A university robotics lab enters a team of three in the small (KidSize) class of a humanoid robot soccer league, and builds a new team each season. Students write the software, carry the robots to matches and mend them beside the field.

They need a small soccer humanoid robot that plays by itself. It must find the ball, walk to it in any direction, turn on the spot and kick. When it falls on its front or back, it must get up unaided.

The league asks for a human shape with two legs, two arms and a head. Only senses that a person has are allowed, so nothing may measure distance by sending out light, sound or radio. Play is indoors on flat carpet. Robots fall often, and strike goalposts and each other, so the controls and boards must be protected. A jammed limb must not damage the wiring. One switch on the robot must cut the power to every drive.

The team already has 11.1 V, 2,200 mAh lithium packs (105 × 34 × 24 mm, 180 g) and their chargers. A half lasts ten minutes, and packs are changed at half-time. Students must be able to reach the electronics within five minutes, using hand tools.

| Need | Target or limit |
|---|---|
| Robots built a year | 3 |
| Standing height (league class) | 300 to 600 mm |
| Each foot, seen from above | within 90 × 130 mm |
| Mass with battery | 2.5 kg at most |
| Play on one charge | 10 minutes |
| Battery change | 1 minute, no tools |
| Error in distance to a ball 2 m away | 10% at most |
| Foot speed in a kick | 1 m/s or more |
| Load held out in each hand | 60 g |
| Supply | 11.1 V |

**Design reasoning**

## What a match asks of the joints

I budget 1.85 kg, but my estimates by section come to more: head 137 g, torso 725, battery 180, arms 330 and legs 720, together 2.1 kg. I use that heavier figure, a weight of 21 N.

- **One leg, knee bent 60°.** With 60 mm thigh and shin, the knee stands 60 × sin 30° = 30 mm off the line of weight: 0.63 N·m.
- **Weight at the toe.** 21 N × 57.5 mm = 1.21 N·m at the ankle.
- **Rising with the trunk level.** Head, torso, battery and arms weigh 13.5 N, about 170 mm from the hips: 1.15 N·m at each hip.
- **Arm level with 60 g in the hand.** 1.6 N at 96 mm plus 0.6 N at 177 mm: 0.26 N·m.
- **Fall or collision.** I take ten times the weight, 210 N, on whatever is struck.

## From the hips to the floor

1. **Twenty axes.** Each leg has three at the hip, one at the knee and two at the ankle; each arm has three and the neck two. A leg without hip yaw would save two servos, but the robot could then turn only by scrubbing its soles on the carpet.

2. **One limb servo throughout.** The Kondo KRS-2552HV stalls at 1.37 N·m and turns at 429°/s without load. No continuous torque is published, so I allow half of stall, 0.69 N·m. The bent knee lies less than 10% below that, too close on an estimated weight to count as shown, so the knee servo's heating has to be tested. The toe and rising loads, up to 1.21 N·m, stay below stall but may last only moments. The 0.98 N·m servo would allow only 0.49, so it serves the neck alone.

3. **Yaw servos end to end, outputs outboard.** Two 41 mm cases fit across a 90 mm torso, with yaw axes 62 mm apart. Outputs inboard would lie only 22 mm apart, and their 30 mm bearing washers would collide.

4. **Roll axes 18 mm from the middle.** One-legged stance then loads hip roll with 21 × 0.018 = 0.38 N·m. Under the yaw axes, at 31 mm, it would be 0.65, almost the whole allowance. The price is a 13 mm offset between yaw and roll axes, which the walking software must include. A folded 2 mm bracket bridges it.

5. **Leaning leg servos.** From axis to tail a servo measures 30.5 mm. Hip and knee servos pointing at each other would need 61 mm in a 60 mm thigh. The knee servo therefore leans forward by 43°. Two flat 1.2 mm plates screwed to both cases make the thigh.

6. **One sole for both feet.** It is 76 × 115 mm, ribbed, and alike at toe and heel. Folded plates before and behind the ankle servo carry it. The heel plate is cut away where the servo lead swings.

## Keeping the joints free of slop

7. **Yokes on both sides of the servo.** A splined arm on the output and a free arm on the rear pivot share the bending. The arms are bought, so no made piece needs the spline. The legs' yoke bases are bought too.

8. **Milled wings on the printed yoke bases.** As printed, 0.25 mm of play a side over 18 mm would let a forearm turn by 1.6°, or 3 mm at the fingertip. Milling the wings to 0.04 mm of play brings this to 0.13°. At stall the wings press with 1.37 / 0.0125 = 110 N on 5.5 × 2.5 mm, 8 MPa.

9. **Thrust faces at hip yaw and shoulder pitch.** These outputs have no second arm. An acetal washer at the hip and a nylon ring at the shoulder take the tilting load: 1.37 N·m at 15 mm radius is 91 N, with a like pull along the output. Stacked tolerances exceed the 0.05 to 0.1 mm of play wanted, so each joint is gauged and shimmed with steel foils.

## A torso that closes, and opens

10. **A tube of folded sheet.** Tray, U-shaped shell and chest are 1.2 mm aluminium. With an open front, the two yaw drives (2.74 N·m) could twist the U by about 6° over 140 mm (J = 250 × 1.2³ / 3 = 144 mm⁴). The screwed-on chest closes the section. Nine screws release it, and one latched plug frees its controller and sensors.

11. **Battery behind, controls guarded.** The team's 105 × 34 × 24 mm pack fits upright, with 0.6 mm to spare at each end and side, behind a door with two thumb screws. The rocker rises 7 mm and the buttons 8 mm, inside guards 11 mm high.

12. **A fuse for every servo.** A stalled servo takes about 1.4 A. Each has its own supply pair and 2 A fuse, so no contact or wire of a servo's lead carries two stalls. A 15 A fuse and the rocker, the only stop, lie in the main lead.

## Judging distance with eyes alone

13. **Two cameras 105 mm apart.** A 640-pixel image over 90° has a focal length of 320 pixels. A ball at 2 m shifts by 320 × 105 / 2000 = 16.8 pixels between the two, so one pixel of error is 6%. At 60 mm spacing it would be 10%, with nothing left for calibration.

14. **Pan servo in a deep sleeve.** A blow on the head would otherwise pull on four M2 screws. Camera cables are clipped at shoulders and head, with 185 mm between, so no plug moves.

15. **Hoods over the camera boards.** A plain bar would end 9 mm below the boards' tops. Its upper edge is therefore folded back over them, 2 mm clear and 1 mm past their backs, with a gap for the lens screw's key. The bar also reaches 2 mm past the boards at each end. A blow of 210 N spread over one board's two hoods loads their folds with 210 × 6.2 / 10.8 = 121 MPa, against a yield of about 190.

## Making three a year

- **Sheet:** 17 designs in 5052-H32, laser-cut, with the bent ones folded. Holes too near a fold are made afterwards. Self-clinching nuts give the thin sheet its threads.
- **Nylon:** 12 designs in PA12, printed from powder; a mould would serve 30 pieces a year at most. Bearing faces and wings carry stock for milling.
- **Acetal, steel and foam:** thrust washers are turned; yaw shim, steel foils and the battery's foam pad are laser-cut.
- **Motherboard:** two-layer FR4, carrying the fuses, the computer and a vision card for each camera.
- **Bought:** servos, horns, yoke arms, boards, cameras, connectors and screws.

## Assembly and service

1. Bolt the yaw servos into the tray. Let washers and horns centre them before tightening, then shim and fit the hip brackets.
2. Build and hang the legs, then fit the feet.
3. Fit battery holder, switches, guards and boards into the shell. Screw it to the tray and plug in the legs.
4. Add the shoulder box, shim the shoulders, and fit arms and head.
5. Plug in arms and neck through the open front. Close the chest, then fit fuse and battery.

For service, the chest gives access to the boards and the rear door to the pack.

## Check against the brief

- **Height:** met, 518 mm standing straight, within 300 to 600.
- **Foot:** met, 76 × 115 mm, within 90 × 130.
- **Mass:** 2.1 kg estimated; to be weighed.
- **Ten minutes:** to be tested. The 2.2 Ah pack allows a mean of 13.2 A; all servos at rated torque would take more, about 14.6 A, so the software must keep the mean lower.
- **Battery change, and access in five minutes:** to be tested.
- **Ball distance:** 6% for one pixel; to be tested after calibration.
- **Kick:** 7.5 rad/s × 187 mm = 1.4 m/s unloaded; to be tested.
- **60 g in each hand:** met for torque, 0.26 of 0.69 N·m. The fixed claw cannot grip, so the object must hook on or be tied.
- **11.1 V supply:** missed on a full charge. The nominal voltage suits all drives, but a freshly charged pack gives about 12.6 V, and servos and controller are rated for 9 to 12 V. Before release, the motherboard needs a limiter that holds both to 12 V and, with all twenty servos stalled at 1.4 A, carries 28 A until the main fuse blows.
- **Single stop:** met; the rocker lies in the only supply lead.
- **Jammed limb:** wiring met, 1.4 A on 2 A parts. The fuse does not blow at stall, so software must release the servo before it overheats.
- **Three a year:** met, with no moulds or press tools.
- **Human shape:** met; two legs, two arms and a head.
- **Human senses only:** met; cameras, gyros and accelerometer send nothing out. The computer's 2.4 GHz radio is for data, and software must not measure distance with it.
- **Finding the ball, walking and turning:** to be tested with the students' software.
- **Getting up:** to be tested. The hips need 84% of stall unless the arms push, and I estimate the weight only 8 mm inside the toes. The motion has to be worked out with weighed parts before release.
- **Falls:** missed for the head; the rest is to be tested. The hoods cover the camera boards from above, but 210 N on one hood alone, or on the rear edge of both, would bend them, at 241 MPa. The bar therefore has to be made of 2 mm sheet: 241 × (1.2 / 2)² = 87 MPa. A blow from behind still meets the boards and their plugs, so before release they need a guard there too. The pan output carries the head alone, and a direct blow on the end of the camera bar would bend it. The hoods pass more load to the pan output, so before release the bar needs a mount that gives way first: 210 N at its end, 79 mm out, is 17 N·m, and the pan servo stalls at 0.98. The load at which the mount lets go has to be worked out and tried.

Other trade-offs:

- A leg rolled inward alone meets the other, splayed by 7°, at about 9°, short of its 15° range.
- An arm raised sideways meets the camera bar at about 166°, short of its 170° range. Software must stop both limbs earlier.
- The camera cables want 17.5 mm bends; I estimate 17.2 and 17.3 mm in two extreme poses. This stays open until the loops are relaid wider or those poses are barred.
- Without power the robot folds up, as the servos have no brakes, so whoever switches it off should hold it.
- Servo screws could bind in 2.2 mm holes in the printed shoulder frames and neck mount, so those holes are 2.4 mm. They no longer centre the servos; horn and sleeve do.

The model doesn't yet include four changes named above: the supply limiter, the thicker camera bar, the guard behind the camera boards and the bar mount that gives way.

design.py (build123d, millimetres) builds the pieces and their assembly, and ends with product, the parts list, where each made piece names the folder of its shop programs. Its other words: bodies: what moves as one, the first standing still; joins: how the copies of a body hold; joints: a tree, each at 0 in the pose drawn; cables: drawn only; order: each copy with the way it comes from, and how far; show: about six seconds of the product at work; yearly: how many are made in a year; spec: the ratings, loads, sizes and flows of such a product; drives: what moves each axis; tools: tool points with their payload; balances: it walks, flies, swims or balances. Part 1 of 3:

FILE: design.py
"""A KidSize soccer humanoid with 20 servo axes, a sheet torso and a stereo head."""

import math
from collections import defaultdict

from build123d import *


# ---------------------------------------------------------------- sizes
SHEET, THICK = 1.2, 2  # the two aluminium gauges; each bends at a radius of one thickness
CLEAR_M2, CLEAR_M25, CLEAR_26 = 2.2, 2.7, 2.9
CLEAR_BENT = 2.4  # for M2 beyond a bend, and for servo screws through printed nylon
PILOT_2, PILOT_26 = 1.6, 2.1  # for tapping screws in nylon
CLINCH_HOLE = 4.2  # for self-clinching nuts M2.5
LEAD_IN, PRINT_PLAY = 0.4, 0.25

# Servo: the output axis is z, the case runs along x
SERVO_L, SERVO_W, NOSE = 41, 21, 10.5
SERVO_MID, TAIL = SERVO_L / 2 - NOSE, SERVO_L - NOSE
FACE, NECK_FACE = 14.25, 17.5  # mid-plane to the mounting faces of limb and neck servos
CORNER_PITCH_L, CORNER_PITCH_W = 37, 17  # Kondo KRS-2500 case holes, M2
CORNERS = [(SERVO_MID + i * CORNER_PITCH_L / 2, j * CORNER_PITCH_W / 2) for i in (-1, 1) for j in (-1, 1)]
BOSS_D, BOSS_H, BOSS_HOLE = 12, 1, 12.6
SEAT, SPLINE_L = 1.75, 3.75  # the output's shoulder above the face, and the spline above that
SPLINE_D, SPLINE_ROOT, SPLINE_TEETH = 6, 5.2, 12  # Kondo 6 mm spline: only bought outputs, horns and arms have it; drawn with fewer teeth
PIVOT_D, PIVOT_END, END_PLAY = 6, 5.65, 0.5  # the rear pivot, its end above the face, and the play under its screw
SOCKETS = [(18, -3.8), (18, 3.8)]  # JST ZH, three pins
PLUG_L, PLUG_W, PLUG_H, PLUG_DEPTH, PLUG_GRIP = 6, 3.4, 5.5, 3, 0.04
CHAIN_PLUG_L, ZH_PITCH = 9, 1.5  # JST ZH, five pins
LEAD_PLUG_L, LEAD_PLUG_W, LEAD_PLUG_H, HEADER_BASE = 7.8, 2.6, 14, 2.5  # three-pin servo plug at 2.54 pitch, and the base of any such header
WINDOW = (12, 24, 6.3)  # in side plates, for the plugs: from, to, half width
HORN_D, HORN_T, HORN_PCD = 16, 4, 12  # Kondo horn, four M2
HORN_BORE = HORN_D + 0.1  # where a horn's rim runs or is centred
HORN_HOLES = [(HORN_PCD / 2 * math.cos(math.radians(a)), HORN_PCD / 2 * math.sin(math.radians(a))) for a in range(45, 360, 90)]
HORN_OUT = FACE + SEAT + HORN_T
PIVOT_BORE, FREE_HORN_RECESS, HORN_EDGE = 6.1, SEAT + HORN_T - PIVOT_END + END_PLAY, 0.3
AXIS_HEAD_D, AXIS_HEAD_H, AXIS_HEAD_HOLE = 7, 1.4, 7.4
HUB_D, HUB_GRIP = 14, 5.2  # a splined hub's end to the seat of its screw

# Yoke: the joint's axis is z, the base lies toward +x
YOKE_REACH, BASE_T, YOKE_HALF_W = 26, 6, 10
BASE_IN = YOKE_REACH - BASE_T
YOKE_IN, YOKE_OUT, ARM_END_R = 18.5, 22.5, 7.5
BASE_HALF, TENON_L, TENON_W = 13, 2.5, 7
ARM_SCREW_X, ARM_SCREW_Z = YOKE_REACH - BASE_T / 2, 17.5
WING_T, WING_SPAN, WING_R, WING_PLAY, WING_LEAD_IN = 3.5, 18, 0.8, 0.04, 0.3  # Kondo 2500A joint: the wings of the tenon sit in the sockets of each arm and carry the torque
BASE_HOLES = [(i * 5.5, j * 5.5) for i in (-1, 1) for j in (-1, 1)]
SHOULDER_SINK, NECK_SINK = 2, 1  # how deep a horn lies in the base that is screwed to it
GUIDE_X, GUIDE_PITCH, GUIDE_FOOT, GUIDE_BORE, GUIDE_W = 13, 12, 2, 3.6, 6
SADDLE_GAP, EAR_EDGE = 2.3, 6.1
SADDLE = SERVO_W / 2 + SADDLE_GAP + SHEET  # servo axis to the back of a cross bracket

# Leg
ANKLE_H, SHIN, THIGH, HIP_DROP = 27, 60, 60, 33.5
CROSS = SADDLE + YOKE_REACH  # roll axis to pitch axis
YAW_X, ROLL_X = 31, 18
HIP_LEAN, KNEE_LEAN, ANKLE_LEAN = 185, 43, 35  # where the pitch servos' tails point, forward from upright
LIP_ANGLE, LIP_L = 40, 14
SHIM_T, THRUST_T, THRUST_D, COLLAR_H, COLLAR_HOLE, COLLAR_PLAY = 3, 2, 30, 1.1, 19, 0.05
HORN_SHIM_T, HORN_SHIM_D = 0.5, 15.8  # the middle of its range
HEAD_HOLE_M2, CASE_BOLT_L = 4.4, 38
YAW_Z = SHEET + SHIM_T + FACE
HIP_TOP = YAW_Z - HORN_OUT - HORN_SHIM_T
SOLE_IN, SOLE_OUT, SOLE_HALF_L, SOLE_H, SOLE_WALL = 12, 64, 57.5, 12, 2
SOLE_BOSS_H, SOLE_SCREW_SEAT, SOLE_SCREW_Y, SOLE_SCREWS_X = 7, 2.6, 26.5, (-5.5, 45.5)

# Torso: z = 0 is the tray's underside
HALF_W, FRONT, BACK = 45, -28, 57
FLAT_W, WALL_X = HALF_W - 2 * SHEET, HALF_W - SHEET  # the shell's side walls lie inside the flanges of tray and chest
BACK_FLAT = WALL_X - 2 * SHEET
TRAY_H, TRAY_SIDE_H = 20, 10  # the sides are raised until their screws clear the bend
CHEST_LOW, CHEST_FLANGE, STEP_Z, SHOULDER_TOP = -7.5, -15, 143.5, 176
SHELL_LOW, SHELL_TOP = 2 * SHEET + 0.2, STEP_Z - SHEET
BOX_FRONT, BOX_BACK = -18.8, 46  # inside of the shoulder box
CHEST_SCREWS = [(x, 5.7) for x in (-35, 0, 35)]  # raised until their nuts clear the tray's bend
SHELL_SCREWS = [(x, 14) for x in (-34, -12, 12, 34)]
COLLAR_SCREWS = [(x, 135) for x in (-28, 28)]
FLANGE_SCREWS, TRAY_SCREWS, EAR_SCREW = [(-21, z) for z in (22, 72, 122)], [(y, 6.5) for y in (-19, 44)], (-9.5, 136.5)  # (y, z) in each side wall
SHOULDER_Z, SHOULDER_X, RING_D, FRAME_T = 164, 75, 31, 2
RING_PLAY, RING_SCREW_SEAT = 0.1, 1.5  # under the turning flange; the nylon under the two screws that are sunk in the ring
RING_TOP = HORN_OUT - SHOULDER_SINK - RING_PLAY
SHOULDER_SEAT = SHOULDER_SINK + HORN_SHIM_T  # the base's seat takes the horn and its shim
SHOULDER_SERVO_X = SHOULDER_X - YOKE_REACH + SHOULDER_SINK - HORN_OUT
FRAME_SCREW_X, FRAME_SCREW_Z = 42.5, 8.25
FRAME_SCREWS = [(i * FRAME_SCREW_X, SHOULDER_Z + j * FRAME_SCREW_Z) for i in (-1, 1) for j in (-1, 1)]
MOUNT_X, MOUNT_BACK_X, MOUNT_Z, MOUNT_WALL, MOUNT_RIB = 17.5, 9, (152, 172), 2.5, 4
MOUNT_SCREWS, MOUNT_BACK_SCREWS = ([(i * x, z) for i in (-1, 1) for z in MOUNT_Z] for x in (MOUNT_X, MOUNT_BACK_X))
CONTROLLER_AT = (-18, 108.5)
CONTROLLER_HOLES = [(i * 15, j * 20) for i in (-1, 1) for j in (-1, 1)]  # Kondo RCB-4, 30 x 40
CHEST_SPACERS = [(CONTROLLER_AT[0] + x, CONTROLLER_AT[1] + z) for x, z in CONTROLLER_HOLES]
LEAD_HOLE_D, LEG_LEAD_AT, ARM_LEAD_AT, ANTENNA_LEAD_AT, ANTENNA_AT = 10, (34, 30), (-5, 124.5), (42, 78), (42, 47)
RELIEF_HEAD, RELIEF_L = 2.5, 6  # the strain relief outside the wall, and under its head

# Boards: the motherboard's x points down, its y to the robot's left
BOARD_L, BOARD_W, BOARD_T, BOARD_Z = 108, 78, 1.6, 90
BOARD_HOLES = [(x, j * 35) for x in (-46, 50) for j in (-1, 1)]
BOARD_SPACERS = [(y, BOARD_Z - x) for x, y in BOARD_HOLES]
CARD_L, CARD_W, CARDS_X, CARDS_Y, CARD_SOCKET_Y, CARD_HEADER_Y, CARD_POST_AT = 50, 60, (-25.5, 25.5), 9, -23, 20.5, (0, 26.5)
CARD_POSTS = [(x + CARD_POST_AT[0], CARDS_Y + CARD_POST_AT[1]) for x in CARDS_X]
PIN_PITCH, CARD_PINS, SOCKET_H, PIN_L = 2.54, 16, 8.5, 5
COMPUTER_L, COMPUTER_W, COMPUTER_PINS, COMPUTER_Y, COMPUTER_POST = 80, 39, 20, 3, 3  # Gumstix Summit, with its 40-pin header
COMPUTER_HOLES = [(i * 36, 32.5) for i in (-1, 1)]
COMPUTER_POSTS = [(x, COMPUTER_Y + y) for x, y in COMPUTER_HOLES]
REGULATOR_TAB = (-14, 30)
POWER_IN_X, POWER_IN_Y, POWER_PITCH = BOARD_L / 2 - 13.1, -22, 5  # the pins of an XT30, behind the lower edge
LEG_CHAINS = ["left ankle", "left thigh", "left hip", "right ankle", "right thigh", "right hip"]
ARM_CHAINS = ["left shoulder", "right shoulder", "right arm", "left arm"]
PORT_Y, PORT_PITCH, PORT_H = -33, 5.2, 4.5  # one row beside the cards, facing the chest
PORTS_X = {name: first - k * PORT_PITCH for first, chains in ((35, LEG_CHAINS), (-11, ARM_CHAINS)) for k, name in enumerate(chains)}
CHEST_PORT, CHEST_PORT_H, CHEST_PLUG_H, CHEST_PLUG_DEPTH = (-0.5, -29.8), 9.9, 14, 6.3  # Molex Micro-Fit 3.0, 2 x 4
NECK_PORTS_X, BUTTON_PORT = (-33, -38.5), (46, 26)
CONTROLLER_PORT_X, CONTROLLER_PORT_H, CONTROLLER_LINK_Y = 12.5, 6, -19
BUS_PINS = [(CONTROLLER_PORT_X, y) for y in (10, 4)]
SENSOR_PINS = [(-CONTROLLER_PORT_X, 6 * k) for k in range(-2, 3)]  # pitch rate, roll rate, and the accelerometer's three axes
GYRO_L, GYRO_W, GYRO_H, ACCELEROMETER_L = 21, 15, 8, 18
CONTROLLER_POST, CARD_POST, BOARD_POST = 6, 11, 38

# Battery and controls
BATTERY_L, BATTERY_W, BATTERY_T, BATTERY_Z, BATTERY_PLAY = 105, 34, 24, 76, 0.6
BAY_HALF_W, BAY_WALL, CHANNEL_W, LEAD_ROOM = 21.8, 1.4, 7.2, 6  # plug and fuse lie loose in a channel beside the battery, its leads in the room above it
BAY_LOW, BAY_STOP = (BATTERY_Z + i * (BATTERY_L / 2 + BATTERY_PLAY) for i in (-1, 1))
BAY_TOP = BAY_STOP + LEAD_ROOM
BATTERY_X, CHANNEL_X = BAY_HALF_W - BATTERY_PLAY - BATTERY_W / 2, CHANNEL_W / 2 - BAY_HALF_W
NOTCH_X, NOTCH_LOW, NOTCH_TOP, NOTCH_FLOOR = 35, 46, 68, 40  # for a finger on each side of the battery
PAD_T, PAD_FITTED = 3, 2
BAY_FLOOR = BACK + SHEET - PAD_FITTED - BATTERY_T
XT30_W, XT30_T, XT30_SOCKET_L, XT30_PLUG_L, XT30_Y, XT30_Z = 10.2, 5.2, 11, 5, 41, 103
FUSE_Y, FUSE_Z, FUSE_HOLDER_L, FUSE_HOLDER_H, FUSE_LEAD_H = 35.5, 80, 20, 12, 8
POWER_WIRE, PIGTAIL_SLOT = 3, 3.4  # AWG 16, over its silicone
PIGTAIL_Y = (BAY_FLOOR + 1.5 * POWER_WIRE, BAY_FLOOR + POWER_WIRE / 2)  # where plus and minus leave the bay
TIE_Z, TIE_W, TIE_T = 28, 2.5, 1
GUARD_X, GUARD_Z, GUARD_L, GUARD_W, GUARD_H, GUARD_WALL, GUARD_SEAT, GUARD_PITCH = 33, 107, 46, 17.6, 11, 1.6, 2, 39.4
SWITCH_L, SWITCH_W, SWITCH_DEPTH, SWITCH_TABS = 30, 11, 27, 10  # a 30 x 11 rocker cut-out
BUTTON_DEPTH, BUTTON_TABS = 16, 4
SWITCH_AT, BUTTONS_AT = (-GUARD_X, GUARD_Z), [(GUARD_X, GUARD_Z + i * 8) for i in (-1, 1)]
GUARD_SCREWS = [(i * GUARD_X, GUARD_Z + j * GUARD_PITCH / 2) for i in (-1, 1) for j in (-1, 1)]
HOLDER_SCREWS = [(i * 26.8, 28) for i in (-1, 1)]
DOOR_SCREWS = [(i * 29.5, BATTERY_Z) for i in (-1, 1)]

# Arm
UPPER_ARM, ELBOW_AHEAD, DUMMY_TOP, DUMMY_H, DUMMY_GUIDE_Z = 89, 3, 38, 33, 8
WRIST, WRIST_OFF, FOREARM_HALF, WRIST_PEG, WRIST_PEG_L = 62, -6.5, 12, 12, 6
WRIST_SCREW_Z = -15.2

# Head: the tilt axis is the origin
TILT_Z, TILT_SERVO_X = 213, 4.5
PAN_Z = TILT_Z - YOKE_REACH + NECK_SINK - HORN_T - SEAT - NECK_FACE
HEAD_SEAT, BAR_HALF, BAR_Y, BAR_TOP = 14.4, 79, 1, 31.5
BAR_SCREWS = [(i * 5, -5) for i in (-1, 1)]
SADDLE_NUTS = [(y - SERVO_MID, x - TILT_SERVO_X) for x, y in BAR_SCREWS]
LENS_X, LENS_Z, LENS_HOLE, HOLDER_L = 52.5, 23.4, 12.4, 9
CAMERA_SCREWS = [(i * 11, 0) for i in (-1, 1)]  # M12 x 0.5 lens holder, screws 22 apart
LENS_D, LENS_SCREW_Z, LENS_SCREW_L, HOLDER_HALF = 12, -3, 2, 7.5  # a set screw in the holder's top locks the focus
CAMERA_HALF, CAMERA_UP, CAMERA_DOWN, CAMERA_PINS_Y = 24.5, 17.5, 20.5, -17.2
HOOD_TOP, HOOD_BACK, HOOD_X, HOOD_W = LENS_Z + CAMERA_UP + 2 + SHEET, 14, 15.25, 22.5  # two hoods over each camera board, one on each side of its lens screw
CAMERA_CABLE, CLIP_W, CLIP_WALL, CLIP_REACH = 5, 8, 1, 7  # a P-clip: its screw stands this far from the cable
BOX_CLIP_AT, BOX_CLIP_LEAN = (19, 166.5), 30  # its screw's (x, z) in the shoulder back
HEAD_CLIP_AT, HEAD_CLIP_LEAN = (15.5, 37), 20  # its screw's (x, y) in the head saddle

SPLAY, HEAD_UP = 7.2, 8
STRIDE = 3
ARM_POSE = {-1: (3, 18, 41), 1: (127, 48, 47)}  # shoulder pitch, shoulder roll, elbow


# ---------------------------------------------------------------- features
def across(axis, at):
    """The sketch plane square to an axis: its coordinates are (y, z), (x, z) or (x, y)."""
    return {"x": Plane.YZ.offset(at), "y": Plane.XZ.offset(-at), "z": Plane.XY.offset(at)}[axis]


AXES = {"x": Vector(1, 0, 0), "y": Vector(0, 1, 0), "z": Vector(0, 0, 1)}


def outline(corners, plane=Plane.XY):
    """A polygon through (u, v) or (u, v, radius) corners."""
    with BuildSketch(plane) as sketch:
        Polygon(*[c[:2] for c in corners], align=None)
        for u, v, *radius in corners:
            if radius and radius[0]:
                fillet(sketch.vertices().sort_by_distance((u, v, 0))[0], radius[0])
    return sketch.sketch


def box(u0, u1, v0, v1, radius=0):
    return [(u0, v0, radius), (u1, v0, radius), (u1, v1, radius), (u0, v1, radius)]


def pad(axis, start, end, corners, mode=Mode.ADD):
    extrude(outline(corners, across(axis, min(start, end))), abs(end - start), dir=AXES[axis], mode=mode)


def pocket(axis, start, end, corners):
    pad(axis, start, end, corners, Mode.SUBTRACT)


def bosses(axis, start, end, d, spots=((0, 0),), mode=Mode.ADD):
    with BuildSketch(across(axis, min(start, end))) as sketch:
        with Locations(*spots):
            Circle(d / 2)
    extrude(sketch.sketch, abs(end - start), dir=AXES[axis], mode=mode)


def holes(axis, start, end, d, spots=((0, 0),)):
    bosses(axis, start, end, d, spots, Mode.SUBTRACT)


def turned(profile, mode=Mode.ADD):
    """Revolves (radius, z) corners about z."""
    revolve(outline(profile, Plane.XZ), Axis.Z, mode=mode)


def bend(centre, first, second, length, t):
    """The bend between two walls of sheet; first and second are their outward normals."""
    first, second = Vector(first).normalized(), Vector(second).normalized()
    axis = first.cross(second).normalized()
    section = outline(box(-length / 2, length / 2, t, 2 * t), Plane(centre, x_dir=axis, z_dir=axis.cross(first)))
    revolve(section, Axis(centre, axis), first.get_angle(second))


def spline():
    radii = (SPLINE_D / 2, SPLINE_ROOT / 2)
    return [(radii[k % 2] * math.cos(math.pi * k / SPLINE_TEETH), radii[k % 2] * math.sin(math.pi * k / SPLINE_TEETH)) for k in range(2 * SPLINE_TEETH)]


def leaning(points, axis_z, lean):
    """Points of a servo that leans forward on an axis at axis_z, as (y, z) of its link."""
    c, s = math.cos(math.radians(lean)), math.sin(math.radians(lean))
    return [(-x * s - y * c, axis_z + x * c - y * s, *radius) for x, y, *radius in points]


def plug_window():
    return box(WINDOW[0], WINDOW[1], -WINDOW[2], WINDOW[2], 1.5)


def plug_outline(x=0, y=0, grip=0, length=PLUG_L, width=PLUG_W):
    """A three-pin plug with its key."""
    a, b = length / 2, (width + grip) / 2
    return [(x + u, y + v) for u, v in [(-a, -b), (a, -b), (a, 0), (a + 0.6, 0), (a + 0.6, b), (-a, b)]]


def lead_plug_outline(x=0, y=0, grip=0):
    return plug_outline(x, y, grip, LEAD_PLUG_L, LEAD_PLUG_W)


# ---------------------------------------------------------------- servos
def servo_case(face, seams, sockets):
    with BuildPart() as case:
        with BuildSketch(Plane.XY.offset(-face)):
            with Locations((SERVO_MID, 0)):
                RectangleRounded(SERVO_L, SERVO_W, 1.5)
        extrude(amount=2 * face)
        with BuildSketch(*[Plane.XY.offset(z) for z in seams]):  # seams of the three-part case
            with Locations((SERVO_MID, 0)):
                Rectangle(SERVO_L + 2, SERVO_W + 2)
                RectangleRounded(SERVO_L - 1, SERVO_W - 1, 1, mode=Mode.SUBTRACT)
        extrude(amount=0.6, mode=Mode.SUBTRACT)
        bosses("z", -face - BOSS_H, face + BOSS_H, BOSS_D)
        end = -face - PIVOT_END
        turned([(0, end), (PIVOT_D / 2 - LEAD_IN, end), (PIVOT_D / 2, end + LEAD_IN), (PIVOT_D / 2, -face), (0, -face)])
        pocket("z", face - 0.5, face, box(11.5, 25.5, -7.5, 6, 1))  # label recess
        holes("z", face - 4, face + BOSS_H, 8.06)
        holes("z", face - 5.05, face - 3.95, 10.1)
        holes("z", end, end + 8, 3)
        holes("z", -face, face, 2, CORNERS)
        if sockets:
            for x, y in SOCKETS:
                pocket("z", -face, -face + PLUG_DEPTH, plug_outline(x, y))
        else:
            pad("x", -NOSE - 1.5, -NOSE, box(-2.5, 2.5, -face + 2, -face + 5, 1))  # the lead's sleeve
    return case.part


def make_servo():
    return servo_case(FACE, (0.5, -9), sockets=True)


def make_neck_servo():
    return servo_case(NECK_FACE, (8, -11), sockets=False)


def make_servo_output():
    """z = 0 is the case's face."""
    with BuildPart() as output:
        turned([(0, -5), (5, -5), (5, -4), (4, -4), (4, SEAT), (0, SEAT)])
        pad("z", SEAT, SEAT + SPLINE_L, spline())
        tip = SEAT + SPLINE_L
        turned([(SPLINE_ROOT / 2, tip), (SPLINE_D / 2 + 0.1, tip - LEAD_IN - 0.1), (SPLINE_D / 2 + 0.1, tip)], Mode.SUBTRACT)
        holes("z", SEAT + SPLINE_L - 8, SEAT + SPLINE_L, 3)
    return output.part


def make_plug(length=PLUG_L):
    with BuildPart() as plug:
        pad("z", 0, PLUG_H, plug_outline(grip=PLUG_GRIP, length=length))
    return plug.part


def make_lead_plug():
    with BuildPart() as plug:
        pad("z", 0, LEAD_PLUG_H, lead_plug_outline(grip=PLUG_GRIP))
    return plug.part


def make_horn():
    with BuildPart() as horn:
        Cylinder(HORN_D / 2, HORN_T, align=(Align.CENTER, Align.CENTER, Align.MIN))
        chamfer(horn.edges().filter_by(GeomType.CIRCLE).sort_by(Axis.Z)[-1], HORN_EDGE)
        pocket("z", 0, HORN_T, spline())
        holes("z", 0, HORN_T, 2, HORN_HOLES)
    return horn.part


def make_free_horn():
    """Runs on the servo's rear pivot."""
    with BuildPart() as horn:
        Cylinder(HORN_D / 2, HORN_T, align=(Align.CENTER, Align.CENTER, Align.MIN))
        with Locations((0, 0, HORN_T)):
            CounterBoreHole(PIVOT_BORE / 2, AXIS_HEAD_HOLE / 2, FREE_HORN_RECESS)
        chamfer(horn.edges().filter_by(GeomType.CIRCLE).group_by(Axis.Z)[0], HORN_EDGE)
        holes("z", 0, HORN_T, 2, HORN_HOLES)
    return horn.part


# ---------------------------------------------------------------- yokes
def tenon(play, width=TENON_W):
    """A block round the screw, with a wing on each side."""
    near, far, tip = ARM_SCREW_X - (WING_T - play) / 2, ARM_SCREW_X + (WING_T - play) / 2, (WING_SPAN - play) / 2
    half = [(BASE_IN, width / 2), (near, width / 2, WING_R), (near, tip, WING_R), (far, tip, WING_R), (far, width / 2, WING_R), (YOKE_REACH, width / 2)]
    return half + [(x, -y, *radius) for x, y, *radius in reversed(half)]


def yoke_arm():
    """What both arms share: a plate with a hub, and a mitred foot that takes the base's tenon."""
    pad("y", -YOKE_HALF_W, YOKE_HALF_W, [(-ARM_END_R, YOKE_IN), (BASE_IN - 2.5, YOKE_IN), (BASE_IN, YOKE_IN - 2.5), (BASE_IN, BASE_HALF), (YOKE_REACH, BASE_HALF),
                                         (YOKE_REACH, YOKE_OUT - 5.5, 2), (YOKE_REACH - 5.5, YOKE_OUT, 2), (-ARM_END_R, YOKE_OUT)])
    with BuildSketch() as side:
        Circle(ARM_END_R)
        with Locations((21, 0)):
            Rectangle(14, 2 * YOKE_HALF_W)
        Polygon((-1.3, -7.38), (14, -YOKE_HALF_W), (14, YOKE_HALF_W), (-1.3, 7.38), align=None)
    extrude(side.sketch, YOKE_OUT, mode=Mode.INTERSECT)
    bosses("z", FACE + SEAT, YOKE_IN, HUB_D)
    pocket("z", BASE_HALF, BASE_HALF + TENON_L, tenon(0, TENON_W + 2 * PRINT_PLAY))
    with BuildSketch(Plane.XY.offset(BASE_HALF)) as mouth:
        with Locations((ARM_SCREW_X, 0)):
            RectangleRounded(WING_T + 2 * WING_LEAD_IN, WING_SPAN + 2 * WING_LEAD_IN, WING_R + WING_LEAD_IN)
    extrude(mouth.sketch, WING_LEAD_IN, taper=45, mode=Mode.SUBTRACT)
    pocket("z", ARM_SCREW_Z, YOKE_OUT, [(ARM_SCREW_X - 2.8, -2.8, 2), (YOKE_REACH, -2.8), (YOKE_REACH, 2.8), (ARM_SCREW_X - 2.8, 2.8, 2)])
    holes("z", BASE_HALF, YOKE_OUT, CLEAR_26, [(ARM_SCREW_X, 0)])


def make_spline_arm():
    with BuildPart() as arm:
        yoke_arm()
        pocket("z", FACE + SEAT, FACE + SEAT + HUB_GRIP, spline())
        holes("z", FACE + SEAT + HUB_GRIP, YOKE_OUT, AXIS_HEAD_HOLE)
        pocket("z", YOKE_OUT - 1, YOKE_OUT, [(7, -5, 1.5), (17.5, -6.5, 1.5), (17.5, 6.5, 1.5), (7, 5, 1.5)])
    return arm.part


def make_free_arm():
    with BuildPart() as arm:
        yoke_arm()
        bore, mouth, floor = PIVOT_BORE / 2, FACE + SEAT, FACE + PIVOT_END - END_PLAY
        turned([(0, mouth), (bore + LEAD_IN, mouth), (bore, mouth + LEAD_IN), (bore, floor), (0, floor)], Mode.SUBTRACT)
        holes("z", floor, YOKE_OUT, AXIS_HEAD_HOLE + 0.2)
        holes("z", YOKE_IN, YOKE_OUT, PILOT_2, [(GUIDE_X, j * GUIDE_PITCH / 2) for j in (-1, 1)])
    return arm.part


def yoke_bar(half=BASE_HALF):
    """The bar between two arms, with a tenon and a pilot hole at each end."""
    pad("z", -half, half, box(BASE_IN, YOKE_REACH, -YOKE_HALF_W, YOKE_HALF_W))
    pad("z", -half - TENON_L, half + TENON_L, tenon(WING_PLAY))
    for side in (-1, 1):
        holes("z", side * (half - 4), side * (half + TENON_L), PILOT_26, [(ARM_SCREW_X, 0)])
        pocket("y", side * (YOKE_HALF_W - 1.5), side * YOKE_HALF_W, [(BASE_IN, -9), (BASE_IN + 3, -6.5), (BASE_IN + 3, 6.5), (BASE_IN, 9)])
        pad("z", -6.5, 6.5, [(BASE_IN, side * (YOKE_HALF_W - 1.5)), (BASE_IN + 0.6, side * YOKE_HALF_W), (BASE_IN + 1.6, side * YOKE_HALF_W), (BASE_IN + 1.6, side * (YOKE_HALF_W - 1.5))])  # lip over the recess


def horn_recess(z, sink, d):
    """Behind the bar: centres a horn, to which four screws draw the bar."""
    holes("x", YOKE_REACH - sink, YOKE_REACH, d, [(0, z)])
    horn_seat("x", BASE_IN, YOKE_REACH, 0, z)


def make_yoke_base():
    """Kondo's joint base, used as bought."""
    with BuildPart() as base:
        yoke_bar()
        holes("x", BASE_IN, YOKE_REACH, PILOT_2, BASE_HOLES)
        holes("x", BASE_IN, YOKE_REACH, 6)
    return base.part


def make_shoulder_base():
    with BuildPart() as base:
        with BuildSketch(across("x", YOKE_REACH - 2)):  # thrust flange, which runs greased on the support ring
            Circle(RING_D / 2 - 0.5)
            Rectangle(RING_D, 2 * (BASE_HALF - PRINT_PLAY), mode=Mode.INTERSECT)
        extrude(amount=2)
        yoke_bar()
        horn_recess(0, SHOULDER_SEAT, HORN_BORE)
    return base.part


def make_neck_base():
    with BuildPart() as base:
        yoke_bar(BASE_HALF + NECK_FACE - FACE)
        horn_recess(TILT_SERVO_X, NECK_SINK, HORN_D + 2 * PRINT_PLAY)
    return base.part


def make_cable_guide():
    half, outer = GUIDE_PITCH / 2, GUIDE_W / 2 + 1
    with BuildPart() as guide:
        pad("z", 0, GUIDE_FOOT, box(-3, 3, -half - 2.5, half + 2.5, 2))
        pad("x", -3, 3, [(-outer, 0), (outer, 0), (outer, GUIDE_BORE + 1.2, 1.2), (-outer, GUIDE_BORE + 1.2, 1.2)])
        pocket("x", -3, 3, box(-GUIDE_W / 2, GUIDE_W / 2, 0, GUIDE_BORE))
        holes("z", 0, GUIDE_FOOT, CLEAR_M2, [(0, half)])
        bosses("z", -1.4, 0, PILOT_2 - 0.2, [(0, -half)])  # locating peg
    return guide.part


# ---------------------------------------------------------------- servo brackets
def saddle(face, height):
    """A U that straddles a servo's long side: z = 0 is its back, the servo's axis lies at height."""
    half, flat, rise = SERVO_L / 2 + 0.8, face - SHEET, 2 * SHEET
    pad("z", 0, SHEET, box(-half, half, -flat, flat))
    for side in (-1, 1):
        bend((0, side * flat, rise), (0, 0, -1), (0, side, 0), 2 * half, SHEET)
        pad("y", side * face, side * (face + SHEET), [(-half, rise), (half, rise), (half, height - EAR_EDGE, 2), (-half, height - EAR_EDGE, 2)])
    holes("y", -face - SHEET, face + SHEET, CLEAR_BENT, ear_holes(height))


def ear_holes(height):
    return [(i * CORNER_PITCH_L / 2, height - CORNER_PITCH_W / 2) for i in (-1, 1)]


def make_cross_bracket():
    with BuildPart() as bracket:
        saddle(FACE, SADDLE)
        holes("z", 0, SHEET, CLEAR_M2, BASE_HOLES)
    return bracket.part


def make_head_saddle():
    """A cross bar behind the servo's tail carries the clips of the camera cables."""
    clips = [(HEAD_CLIP_AT[1] - SERVO_MID, i * HEAD_CLIP_AT[0] - TILT_SERVO_X) for i in (-1, 1)]
    (x, right), (_, left) = clips
    with BuildPart() as bracket:
        saddle(NECK_FACE, HEAD_SEAT)
        pad("z", 0, SHEET, box(0, x, -12, 12))
        pad("z", 0, SHEET, box(x - 4, x + CLIP_REACH + 1, right - CLIP_REACH, left + CLIP_REACH, 2))
        holes("z", 0, SHEET, CLINCH_HOLE, SADDLE_NUTS)
        holes("z", 0, SHEET, CLEAR_M25, clips)
    return bracket.part


THIGH_SERVOS = [(0, HIP_LEAN), (-THIGH, KNEE_LEAN)]  # axis height and lean
PLATE_EDGE = SERVO_W / 2 + 0.3


def make_thigh_plate():
    case = box(-PLATE_EDGE, TAIL + 0.3, -PLATE_EDGE, PLATE_EDGE, 2)
    with BuildPart() as plate:
        for axis_z, lean in THIGH_SERVOS:
            pad("z", 0, SHEET, leaning(case, axis_z, lean))
        pad("z", 0, SHEET, [(9, -TAIL + 1), (3, -TAIL - 7), (3, -THIGH + 6), (-18, -TAIL - 8), (-13, -TAIL - 1), (-7.5, -TAIL + 7)])  # gusset
        for axis_z, lean in THIGH_SERVOS:
            holes("z", 0, SHEET, BOSS_HOLE, [(0, axis_z)])
            holes("z", 0, SHEET, CLEAR_M2, leaning(CORNERS, axis_z, lean))
            pocket("z", 0, SHEET, leaning(plug_window(), axis_z, lean))
    return plate.part


def make_shin_bracket():
    """The knee axis is the origin. The cheeks are slotted for the ankle servo's bosses."""
    top, flat, reach = -YOKE_REACH, FACE - SHEET, 11
    low = top - 2 * SHEET
    slot = BOSS_HOLE / 2
    edge = PLATE_EDGE + 0.2
    cheek = leaning([(TAIL + 1, edge, 2), (-edge, edge, 2), (-edge, slot), (0, slot), (0, -slot), (-edge, -slot), (-edge, -edge, 2), (-3, -edge)], -SHIN, ANKLE_LEAN)
    down = Vector(0, -math.cos(math.radians(LIP_ANGLE)), -math.sin(math.radians(LIP_ANGLE)))
    normal = Vector(0, down.Z, -down.Y)
    lip = Plane(Vector(0, -reach, low) + normal * SHEET, x_dir=(-1, 0, 0), z_dir=normal)
    with BuildPart() as bracket:
        pad("z", top - SHEET, top, box(-flat, flat, -reach, reach))
        for side in (-1, 1):
            bend((side * flat, 0.5, low), (0, 0, 1), (side, 0, 0), 2 * reach - 1, SHEET)
            pad("x", side * FACE, side * (FACE + SHEET), [(reach, low), (1 - reach, low), *cheek])
        bend((0, -reach, low), (0, 0, 1), normal, 2 * flat - 1, SHEET)
        w = flat - 0.5
        extrude(outline([(-w, 0), (w, 0), (w, LIP_L, 1), (9, LIP_L), (7, LIP_L - 4, 1), (-7, LIP_L - 4, 1), (-9, LIP_L), (-w, LIP_L, 1)], lip), SHEET, dir=normal)
        holes("z", top - SHEET, top, CLEAR_M2, BASE_HOLES)
        holes("x", -FACE - SHEET, FACE + SHEET, BOSS_HOLE, [(0, -SHIN)])
        holes("x", -FACE - SHEET, FACE + SHEET, CLEAR_BENT, leaning(CORNERS, -SHIN, ANKLE_LEAN))
        pocket("x", -FACE - SHEET, FACE + SHEET, leaning(plug_window(), -SHIN, ANKLE_LEAN))
    return bracket.part


def horn_seat(axis, start, end, u=0, v=0):
    """The holes for a horn's centre screw and its four screws."""
    holes(axis, start, end, AXIS_HEAD_HOLE, [(u, v)])
    holes(axis, start, end, CLEAR_M2, [(u + a, v + b) for a, b in HORN_HOLES])


def make_hip_bracket():
    """The yaw axis is z, x points outward. The roll horn lies inboard, so the top reaches out to the yaw horn."""
    top, x, z = HIP_TOP, ROLL_X - YAW_X, -HIP_DROP
    inner, nose, flat, low = x - 3, x - HORN_D / 2, HORN_OUT - THICK, top - 2 * THICK
    with BuildPart() as bracket:
        pad("z", top - THICK, top, box(inner, 0, -flat, flat))
        bosses("z", top - THICK, top, THRUST_D)
        for side in (-1, 1):
            bend((inner / 2, side * flat, low), (0, 0, 1), (0, side, 0), -inner, THICK)
            pad("y", side * HORN_OUT, side * (HORN_OUT + THICK), [(inner, low), (inner, z + 16, 6), (nose, z + 8, 6), (nose, z - HORN_D / 2, 6), (x + 7, z - HORN_D / 2, 6), (0, z + 16, 10), (0, low)])
        horn_seat("z", top - THICK, top)
        horn_seat("y", -HORN_OUT - THICK, HORN_OUT + THICK, x, z)
    return bracket.part


def foot_plate(crown):
    """The ankle roll axis is y, x points outward. crown: the upright wall's upper corners."""
    under = SOLE_BOSS_H - ANKLE_H
    x0, x1, toe = SOLE_SCREWS_X[0] - 3.5, SOLE_SCREWS_X[1] + 3.5, -SOLE_SCREW_Y - 3.5
    y, z = -HORN_OUT - 2 * SHEET, under + 2 * SHEET
    with BuildPart() as plate:
        pad("y", -HORN_OUT - SHEET, -HORN_OUT, [(x0, z), (x1, z), (x1, z + 2), *crown(x0)])
        bend(((x0 + x1) / 2, y, z), (0, 1, 0), (0, 0, -1), x1 - x0, SHEET)
        pad("z", under, under + SHEET, [(x0, y), (x0, toe, 3), (x1, toe, 3), (x1, y)])
        horn_seat("y", -HORN_OUT - SHEET, -HORN_OUT)
        holes("z", under, under + SHEET, CLEAR_26, [(x, -SOLE_SCREW_Y) for x in SOLE_SCREWS_X])
    return plate.part


def make_foot_plate_a():
    return foot_plate(lambda inner: [(inner, 14.5, 9)])


def make_foot_plate_b():
    with BuildPart() as plate:
        add(make_foot_plate_a())
        mirror(about=Plane.XZ, mode=Mode.REPLACE)
    return plate.part


def make_heel_plate_a():
    """Cut away where the roll servo's lead swings."""
    return foot_plate(lambda inner: [(-inner, -11.5, 5), (-inner, 9, 8), (inner, 9, 8)])


def make_heel_plate_b():
    with BuildPart() as plate:
        add(make_heel_plate_a())
        mirror(about=Plane.XZ, mode=Mode.REPLACE)
    return plate.part


def sole_outline(inset, z):
    """Straight along the instep, bowed at toe, heel and outer edge."""
    inner, outer, toe = -SOLE_IN + inset, SOLE_OUT - inset, SOLE_HALF_L - inset
    with BuildSketch(Plane.XY.offset(z)) as sketch:
        with BuildLine():
            Line((inner, toe - 8), (inner, 8 - toe))
            for end in (-1, 1):
                ThreePointArc((inner, end * (toe - 8)), (20, end * toe), (outer - 10, end * (toe - 9)))
            ThreePointArc((outer - 10, 9 - toe), (outer, 0), (outer - 10, toe - 9))
        make_face()
        fillet(sketch.vertices(), 11 - inset)
    return sketch.sketch


def make_sole():
    """Alike at toe and heel, so one piece serves both feet."""
    screws = [(x, j * SOLE_SCREW_Y) for x in SOLE_SCREWS_X for j in (-1, 1)]
    ribs = [((-10, SOLE_SCREW_Y), (59, SOLE_SCREW_Y)), ((-10, 37), (56, 37)), ((37, 0), (37, 37)), ((52, 0), (52, SOLE_SCREW_Y)), ((37, 12), (62, 12)),
            ((6, 37), (2, 53)), ((34, 37), (38, 53)), ((SOLE_SCREWS_X[1], SOLE_SCREW_Y), (53, 43)), ((SOLE_SCREWS_X[0], SOLE_SCREW_Y), (SOLE_SCREWS_X[0], 48.5)), ((20, SOLE_SCREW_Y), (20, 37))]
    with BuildPart() as sole:
        extrude(sole_outline(0, 0), SOLE_H, dir=AXES["z"])
        fillet(sole.edges().group_by(Axis.Z)[0], 2.5)
        fillet(sole.edges().group_by(Axis.Z)[-1], 0.8)
        extrude(sole_outline(SOLE_WALL + 0.2, SOLE_WALL), SOLE_H, dir=AXES["z"], mode=Mode.SUBTRACT)
        with BuildSketch(Plane.XY.offset(SOLE_WALL)):
            for (x0, y0), (x1, y1) in ribs:
                with Locations(((x0 + x1) / 2, (y0 + y1) / 2)):
                    Rectangle(math.hypot(x1 - x0, y1 - y0) + 1.2, 1.2, rotation=math.degrees(math.atan2(y1 - y0, x1 - x0)))
            with Locations((20, 46)):
                RectangleRounded(20, 9, 1.5)
                RectangleRounded(17.6, 6.6, 0.5, mode=Mode.SUBTRACT)
            mirror(about=Plane.XZ)
        extrude(amount=3)
        bosses("z", SOLE_WALL, SOLE_BOSS_H, 9, screws)
        holes("z", 0, SOLE_BOSS_H, CLEAR_26, screws)
        holes("z", 0, SOLE_SCREW_SEAT, 5.6, screws)
        holes("z", 0, SOLE_WALL, 2.4, [(x, j * y) for x, y in [(44.5, 5), (44.5, 18), (8, 32), (31, 32), (-1, 43), (44, 43)] for j in (-1, 1)])
    return sole.part


# ---------------------------------------------------------------- arms
def make_arm_bracket():
    """Four fingers hold the shoulder roll servo by its tail; z = 0 lies on the dummy servo."""
    half, flat, hole_z = SERVO_W / 2 + 0.7, FACE - SHEET, DUMMY_TOP - CORNERS[-1][0]
    finger = 2 * (half - CORNER_PITCH_W / 2)
    with BuildPart() as bracket:
        pad("z", 0, SHEET, box(-half, half, -flat, flat))
        for side in (-1, 1):
            for x in (-CORNER_PITCH_W / 2, CORNER_PITCH_W / 2):
                bend((x, side * flat, 2 * SHEET), (0, 0, -1), (0, side, 0), finger, SHEET)
                pad("y", side * FACE, side * (FACE + SHEET), [(x - finger / 2, 2 * SHEET), (x + finger / 2, 2 * SHEET), (x + finger / 2, hole_z + 2.7, 2), (x - finger / 2, hole_z + 2.7, 2)])
        holes("y", -FACE - SHEET, FACE + SHEET, CLEAR_BENT, [(i * CORNER_PITCH_W / 2, hole_z) for i in (-1, 1)])
        holes("z", 0, SHEET, CLEAR_M2, BASE_HOLES)
    return bracket.part


def make_dummy_servo():
    """A hollow spacer of a servo's size in the upper arm; z = 0 is its top."""
    wall, half, foot = 1.4, SERVO_W / 2, DUMMY_TOP + SADDLE - UPPER_ARM
    mid = SERVO_MID - ELBOW_AHEAD
    lower = [(x, mid + y) for x, y in BASE_HOLES]
    guide = [(j * GUIDE_PITCH / 2, -DUMMY_GUIDE_Z) for j in (-1, 1)]
    with BuildPart() as dummy:
        pad("z", -DUMMY_H, 0, box(-half, half, -NOSE, TAIL, 1.5))
        pad("z", foot, -DUMMY_H, box(-9, 9, mid - 9, mid + 9, 3))
        pocket("z", wall - DUMMY_H, -wall, box(wall - half, half - wall, wall - NOSE, TAIL - wall, 1))
        pad("z", -10.5, -wall, box(-half + 1, half - 1, -NOSE + 1, 8.5))  # solid under the screws
        bosses("z", -DUMMY_H, foot + 7.5, 5, lower)
        holes("z", -6, 0, PILOT_2, BASE_HOLES)
        holes("z", foot, foot + 6, PILOT_2, lower)
        holes("y", -NOSE, TAIL, 7, [(0, -DUMMY_H / 2)])
        holes("y", -NOSE, TAIL, PILOT_2, [(u, v - DUMMY_H / 2) for u, v in HORN_HOLES])
        bosses("z", -DUMMY_H - 1.5, 1.5, 2, [(y, x) for x, y in CORNERS[2:]])  # locating pegs
        for side in (-1, 1):
            holes("x", side * (half - 4.5), side * half, PILOT_2, guide)
    return dummy.part


def forearm_outline(wall, y):
    """Waisted on the inner side, flaring outward to the wrist."""
    start, end = YOKE_REACH + wall, WRIST - (WRIST_PEG_L if wall else 0)
    with BuildSketch(across("y", y)) as sketch:
        with BuildLine():
            inner = Spline((start, 15 - wall), (32, 13 - 1.3 * wall), (39, 6.5 - 1.2 * wall), (47, 4 - wall), (end, 4 if wall else 8.5))
            outer = Spline((start, -15 + wall), (31, -18.5 + wall), (38, -17.5 + wall), (50, -19 + wall), (end, -18.2 if wall else -21.5))
            Line(inner @ 0, outer @ 0)
            Line(inner @ 1, outer @ 1)
        make_face()
    return sketch.sketch


def make_forearm():
    wall, peg = 1.6, WRIST_PEG / 2 + PRINT_PLAY
    with BuildPart() as forearm:
        extrude(forearm_outline(0, -FOREARM_HALF), 2 * FOREARM_HALF, dir=AXES["y"])
        chamfer(forearm.edges().filter_by(GeomType.BSPLINE), 1.2)
        extrude(forearm_outline(wall, wall - FOREARM_HALF), 2 * (FOREARM_HALF - wall), dir=AXES["y"], mode=Mode.SUBTRACT)
        pocket("z", 0, BASE_HALF + 4, box(YOKE_REACH + 4, WRIST - WRIST_PEG_L, wall - FOREARM_HALF, FOREARM_HALF - wall, 2))  # open on the inner side
        for side in (-1, 1):  # room for the cutter that sizes the wings
            pocket("z", side * BASE_HALF, side * YOKE_IN, box(YOKE_REACH, YOKE_REACH + 0.5, -FOREARM_HALF, FOREARM_HALF))
        yoke_bar()
        pocket("x", WRIST - WRIST_PEG_L - 1, WRIST, box(-peg, peg, WRIST_OFF - peg, WRIST_OFF + peg, 1))
        screw = [(WRIST - WRIST_PEG_L / 2, 0)]
        holes("z", -25, WRIST_SCREW_Z, 4.2, screw)
        holes("z", WRIST_SCREW_Z, WRIST_OFF, CLEAR_M2, screw)
    return forearm.part


def make_left_hand():
    """A fixed claw: four fingers side by side, and a thumb at the front."""
    palm, peg, half = WRIST + 3, WRIST_PEG / 2, 11
    with BuildPart() as hand:
        pad("y", -half, half, [(palm, -19.5, 1.5), (78, -20, 4), (89, -16.5, 6), (103, -7, 1), (100, -3, 1.5), (89, -9.5, 6), (81, -12, 4), (78, -5, 5), (81, 7, 1.5), (palm, 7, 1.5)])
        for side in (-1, 1):  # the fingers narrow toward their tips
            pocket("z", -22, -2, [(83, side * half), (104, side * (half - 3.5)), (104, side * half)])
        pad("z", -3.5, 4.5, [(69, 5), (79, 4), (84, 11, 4), (94, 12.5, 1.5), (94, 18, 2), (81, 17.5, 6), (69, 10)])  # thumb
        for y in (-4.5, 0, 4.5):  # grooves between the fingers
            pocket("y", y - 0.4, y + 0.4, [(80, -23), (80, -18.2), (88.5, -15.5), (100.5, -7), (98, -2), (105, -2), (105, -23)])
        pocket("z", -21, -18.8, box(68, 76, -7, 7, 1.5))  # back of the hand
        pad("x", WRIST, palm, box(-8, 8, WRIST_OFF - 8, WRIST_OFF + 8, 3))
        pad("x", WRIST - WRIST_PEG_L, WRIST, box(-peg, peg, WRIST_OFF - peg, WRIST_OFF + peg, 1.2))
        chamfer(hand.edges().group_by(Axis.X)[0], LEAD_IN)
        holes("z", WRIST_OFF - peg, WRIST_OFF + 1, PILOT_2, [(WRIST - WRIST_PEG_L / 2, 0)])
    return hand.part


def make_right_hand():
    with BuildPart() as hand:
        add(make_left_hand())
        mirror(about=Plane.XZ, mode=Mode.REPLACE)
    return hand.part


# ---------------------------------------------------------------- torso
YAW_AXES = [(side * YAW_X, 0) for side in (-1, 1)]
YAW_BOLTS = [(side * (YAW_X - x), y) for side in (-1, 1) for x, y in CORNERS]

def make_tray():
    y0, y1, r = FRONT + 2 * SHEET, BACK - 2 * SHEET, 2 * SHEET
    w = BACK_FLAT - 0.4
    with BuildPart() as tray:
        pad("z", 0, SHEET, box(-FLAT_W, FLAT_W, y0, y1))
        for side, y in ((-1, y0), (1, y1)):
            bend((0, y, r), (0, 0, -1), (0, side, 0), 2 * w, SHEET)
            pad("y", y + side * SHEET, y + side * r, [(-w, r), (w, r), (w, TRAY_H, 1.5), (-w, TRAY_H, 1.5)])
            bend((side * FLAT_W, (y0 + y1) / 2, r), (0, 0, -1), (side, 0, 0), y1 - y0 - 2, SHEET)
            pad("x", side * (HALF_W - SHEET), side * HALF_W, [(y0 + 1, r), (y1 - 1, r), (y1 - 1, TRAY_SIDE_H, 1.5), (y0 + 1, TRAY_SIDE_H, 1.5)])
        holes("z", 0, SHEET, COLLAR_HOLE, YAW_AXES)
        holes("z", 0, SHEET, CLEAR_M2, YAW_BOLTS)
        holes("z", 0, SHEET, LEAD_HOLE_D, [(side * LEG_LEAD_AT[0], LEG_LEAD_AT[1]) for side in (-1, 1)])
        holes("y", FRONT, FRONT + SHEET, CLINCH_HOLE, CHEST_SCREWS)
        holes("y", BACK - SHEET, BACK, CLINCH_HOLE, SHELL_SCREWS)
        holes("x", -HALF_W, HALF_W, CLEAR_26, TRAY_SCREWS)
    return tray.part


def make_yaw_shim():
    """Lifts the yaw servos, so that their horns stand just below the tray."""
    with BuildPart() as shim:
        pad("z", 0, SHIM_T, box(0.3 - FLAT_W, FLAT_W - 0.3, -12.5, 12.5, 1.5))
        holes("z", 0, SHIM_T, HORN_D + 0.8, YAW_AXES)
        holes("z", 0, SHIM_T, 2.4, YAW_BOLTS)
    return shim.part


def make_thrust_washer():
    """The hip yaw's bearing: the horn runs in its bore and the bracket on its face, with 0.05 to 0.1 of play. Its collar sits in the tray, and two bolt heads key it."""
    bore, collar = HORN_BORE / 2, (COLLAR_HOLE - COLLAR_PLAY) / 2
    with BuildPart() as washer:
        turned([(bore + HORN_EDGE, 0), (THRUST_D / 2, 0), (THRUST_D / 2, THRUST_T), (collar, THRUST_T), (collar, THRUST_T + COLLAR_H - HORN_EDGE), (collar - HORN_EDGE, THRUST_T + COLLAR_H),
                (bore, THRUST_T + COLLAR_H), (bore, HORN_EDGE)])
        holes("z", 0, THRUST_T, HEAD_HOLE_M2, CORNERS[:2])
    return washer.part


def make_horn_shim():
    """Sets the play of hip yaw and shoulder pitch. The horn's height is gauged from the bearing's face, and foils of up to 1 in all, in steps of 0.05, are laid on it."""
    with BuildPart() as shim:
        bosses("z", 0, HORN_SHIM_T, HORN_SHIM_D)
        horn_seat("z", 0, HORN_SHIM_T)
    return shim.part


def make_chest():
    """A lid: its flanges are screwed over the shell's side walls, and close the torso to a tube."""
    top, low, y, w = STEP_Z - 2 * SHEET, TRAY_SIDE_H + 0.2, FRONT + SHEET, FLAT_W - 1
    high = top - 1.4
    edge = [(37, CHEST_LOW), (38, CHEST_LOW + 1), (HALF_W, CHEST_LOW + 1, 0.5), (HALF_W, low - 1.4), (w, low - 1.4), (w, low), (FLAT_W, low), (FLAT_W, high), (w, high), (w, top)]
    with BuildPart() as chest:
        pad("y", FRONT - SHEET, FRONT, edge + [(-x, *rest) for x, *rest in reversed(edge)])
        bend((0, y, top), (0, -1, 0), (0, 0, 1), 2 * w, SHEET)
        pad("z", SHELL_TOP, STEP_Z, box(-w, w, y, BOX_FRONT - SHEET - 0.2))
        for side in (-1, 1):
            bend((side * FLAT_W, y, (low + high) / 2), (0, -1, 0), (side, 0, 0), high - low, SHEET)
            pad("x", side * WALL_X, side * HALF_W, [(y, low), (CHEST_FLANGE, low, 2), (CHEST_FLANGE, high, 2), (y, high)])
        holes("y", FRONT - SHEET, FRONT, CLEAR_26, CHEST_SCREWS)
        holes("y", FRONT - SHEET, FRONT, CLEAR_M25, CHEST_SPACERS)
        holes("x", -HALF_W, HALF_W, CLEAR_26, FLANGE_SCREWS)
    return chest.part


def make_shoulder_front():
    """Stands on the shell's side walls, and is screwed to them by two ears behind the chest."""
    x, y, low, high = BACK_FLAT - SHEET, BOX_FRONT + SHEET, EAR_SCREW[1] - 4.5, EAR_SCREW[1] + 4.5
    edge = [(28, high, 3), (31, low, 1), (x, low), (x, high), (x - 1, high), (x - 1, SHELL_TOP), (HALF_W, SHELL_TOP), (HALF_W, SHOULDER_TOP, 1)]
    with BuildPart() as plate:
        pad("y", BOX_FRONT - SHEET, BOX_FRONT, edge + [(-u, *rest) for u, *rest in reversed(edge)])
        for side in (-1, 1):
            bend((side * x, y, EAR_SCREW[1]), (0, -1, 0), (side, 0, 0), high - low, SHEET)
            pad("x", side * BACK_FLAT, side * (WALL_X - SHEET), [(y, low), (EAR_SCREW[0] + 5, low, 2), (EAR_SCREW[0] + 5, high, 2), (y, high)])
        holes("y", BOX_FRONT - SHEET, BOX_FRONT, CLEAR_M2, FRAME_SCREWS + MOUNT_SCREWS)
        holes("x", -WALL_X, WALL_X, CLINCH_HOLE, [EAR_SCREW])
    return plate.part


def make_shoulder_back():
    """Closes the shoulder box behind; its step lies on the shell's side walls, and its lip laps over the back."""
    top, upper, (x, z) = STEP_Z - 2 * SHEET, BOX_BACK + 2 * SHEET, COLLAR_SCREWS[1]
    half = x + 3.8
    lip = [(x - 3.8, BAY_TOP + 1.4), (x - 3.8, z - 4, 2), (half, z - 4, 2), (half, top)]
    with BuildPart() as plate:
        pad("y", BACK + SHEET, BACK + 2 * SHEET, lip + [(-u, *rest) for u, *rest in reversed(lip)])
        bend((0, BACK, top), (0, 1, 0), (0, 0, 1), 2 * half, SHEET)
        pad("z", SHELL_TOP, STEP_Z, box(-HALF_W, HALF_W, upper, BACK))
        bend((0, upper, STEP_Z + SHEET), (0, 0, -1), (0, -1, 0), 2 * HALF_W, SHEET)
        pad("y", BOX_BACK, BOX_BACK + SHEET, [(-HALF_W, STEP_Z + SHEET), (HALF_W, STEP_Z + SHEET), (HALF_W, SHOULDER_TOP, 1), (-HALF_W, SHOULDER_TOP, 1)])
        holes("y", BOX_BACK, BOX_BACK + SHEET, CLEAR_BENT, FRAME_SCREWS + MOUNT_BACK_SCREWS)
        holes("y", BOX_BACK, BOX_BACK + SHEET, CLEAR_M25, [(i * BOX_CLIP_AT[0], BOX_CLIP_AT[1]) for i in (-1, 1)])
        holes("y", BACK + SHEET, BACK + 2 * SHEET, CLEAR_26, COLLAR_SCREWS)
    return plate.part


def bay_outline(grow):
    """The battery's hatch with its two finger notches."""
    w, radius = BAY_HALF_W + grow, 1 + grow
    edge = [(w, BAY_LOW - grow, radius), (w, NOTCH_LOW - grow, 1), (NOTCH_X + grow, NOTCH_LOW - grow, radius + 4), (NOTCH_X + grow, NOTCH_TOP + grow, radius + 4), (w, NOTCH_TOP + grow, 1), (w, BAY_TOP + grow, radius)]
    return edge + [(-x, *rest) for x, *rest in reversed(edge)]


def make_shell():
    """Back and sides of the torso."""
    low, top, y, front, lip = SHELL_LOW, SHELL_TOP, BACK - SHEET, FRONT + SHEET + 0.2, COLLAR_SCREWS[1][0] + 4.2
    back, usb_y = ("y", BACK, BACK + SHEET), BACK - BOARD_POST + COMPUTER_POST + BOARD_T + 2
    with BuildPart() as shell:
        pad(*back, [(-BACK_FLAT, low), (BACK_FLAT, low), (BACK_FLAT, top), (lip, top), (lip, top - SHEET), (-lip, top - SHEET), (-lip, top), (-BACK_FLAT, top)])
        for side in (-1, 1):
            bend((side * BACK_FLAT, y, (low + top) / 2), (0, 1, 0), (side, 0, 0), top - low, SHEET)
            pad("x", side * (WALL_X - SHEET), side * WALL_X, [(y, low), (y, top), (front, top, 1.5), (front, low, 1)])
        holes("x", -WALL_X, WALL_X, CLINCH_HOLE, FLANGE_SCREWS + TRAY_SCREWS)
        holes("x", -WALL_X, WALL_X, CLEAR_26, [EAR_SCREW])
        holes("x", 0, WALL_X, LEAD_HOLE_D, [ARM_LEAD_AT, ANTENNA_LEAD_AT])
        pocket("x", 0, WALL_X, box(usb_y - 10.5, usb_y + 5, BOARD_Z - 7, BOARD_Z + 7, 2))  # for a USB mini-B plug, and the power lamp
        pocket(*back, bay_outline(0))
        pocket(*back, box(SWITCH_AT[0] - SWITCH_W / 2, SWITCH_AT[0] + SWITCH_W / 2, SWITCH_AT[1] - SWITCH_L / 2, SWITCH_AT[1] + SWITCH_L / 2))
        holes(*back, 7.2, BUTTONS_AT)
        holes(*back, CLEAR_M2, HOLDER_SCREWS + GUARD_SCREWS)
        holes(*back, CLEAR_26, SHELL_SCREWS)
        holes(*back, CLEAR_M25, BOARD_SPACERS)
        holes(*back, CLINCH_HOLE, COLLAR_SCREWS + DOOR_SCREWS)
    return shell.part


def make_battery_holder():
    """A cage behind the shell's hatch, with room for the battery's leads and for two fingers."""
    w, wall, kerb = BAY_HALF_W, BAY_WALL, CHANNEL_W - BAY_HALF_W
    with BuildPart() as holder:
        pad("y", BAY_FLOOR - wall, NOTCH_FLOOR - wall, box(-w - wall, w + wall, BAY_LOW - wall, BAY_TOP + wall, 1 + wall))
        pad("y", NOTCH_FLOOR - wall, BACK, bay_outline(wall))
        for x, z in HOLDER_SCREWS + GUARD_SCREWS:
            pad("y", BACK - 7, BACK, box(min(x, 0) - 2.7, max(x, 0) + 2.7, z - 3, z + 3, 2))
        pocket("y", BAY_FLOOR, NOTCH_FLOOR, box(-w, w, BAY_LOW, BAY_TOP, 1))
        pocket("y", NOTCH_FLOOR, BACK, bay_outline(0))
        pad("y", BAY_FLOOR, BAY_FLOOR + 6, box(kerb, kerb + 1.2, BAY_LOW, BAY_STOP - 12))  # a low kerb between battery and channel
        pad("y", BAY_FLOOR, BACK, box(w - 8, w, BAY_STOP, BAY_TOP))  # the battery's stop, beside its leads
        for z in (BATTERY_Z - 26, BATTERY_Z + 26):
            pocket("y", BAY_FLOOR - wall, BAY_FLOOR, box(BATTERY_X - 11, BATTERY_X + 11, z - 20, z + 20, 4))
        pocket("z", BAY_LOW - wall, BAY_LOW, box(CHANNEL_X - PIGTAIL_SLOT / 2, CHANNEL_X + PIGTAIL_SLOT / 2, BAY_FLOOR, BACK))  # open to the rim: the finished harness is laid in
        for side in (-1, 1):  # for the tie that grips it
            x = CHANNEL_X + side * POWER_WIRE / 2
            pocket("y", BAY_FLOOR - wall, BAY_FLOOR, box(x, x + side * (TIE_T + 0.5), TIE_Z - TIE_W / 2 - 0.5, TIE_Z + TIE_W / 2 + 0.5))
        holes("y", BACK - 6, BACK, PILOT_2, HOLDER_SCREWS + GUARD_SCREWS)
    return holder.part


def make_guard():
    """A collar round the switch or the buttons, which the robot falls on instead."""
    screws, half = [(0, j * GUARD_PITCH / 2) for j in (-1, 1)], SWITCH_L / 2 + 1.3
    with BuildPart() as guard:
        pad("z", 0, GUARD_H, box(-GUARD_W / 2, GUARD_W / 2, -GUARD_L / 2, GUARD_L / 2, 3))
        fillet(guard.edges().group_by(Axis.Z)[-1], 0.6)
        pocket("z", 0, GUARD_H, box(GUARD_WALL - GUARD_W / 2, GUARD_W / 2 - GUARD_WALL, -half, half, 1))
        holes("z", 0, GUARD_SEAT, CLEAR_M2, screws)
        holes("z", GUARD_SEAT, GUARD_H, HEAD_HOLE_M2, screws)
    return guard.part
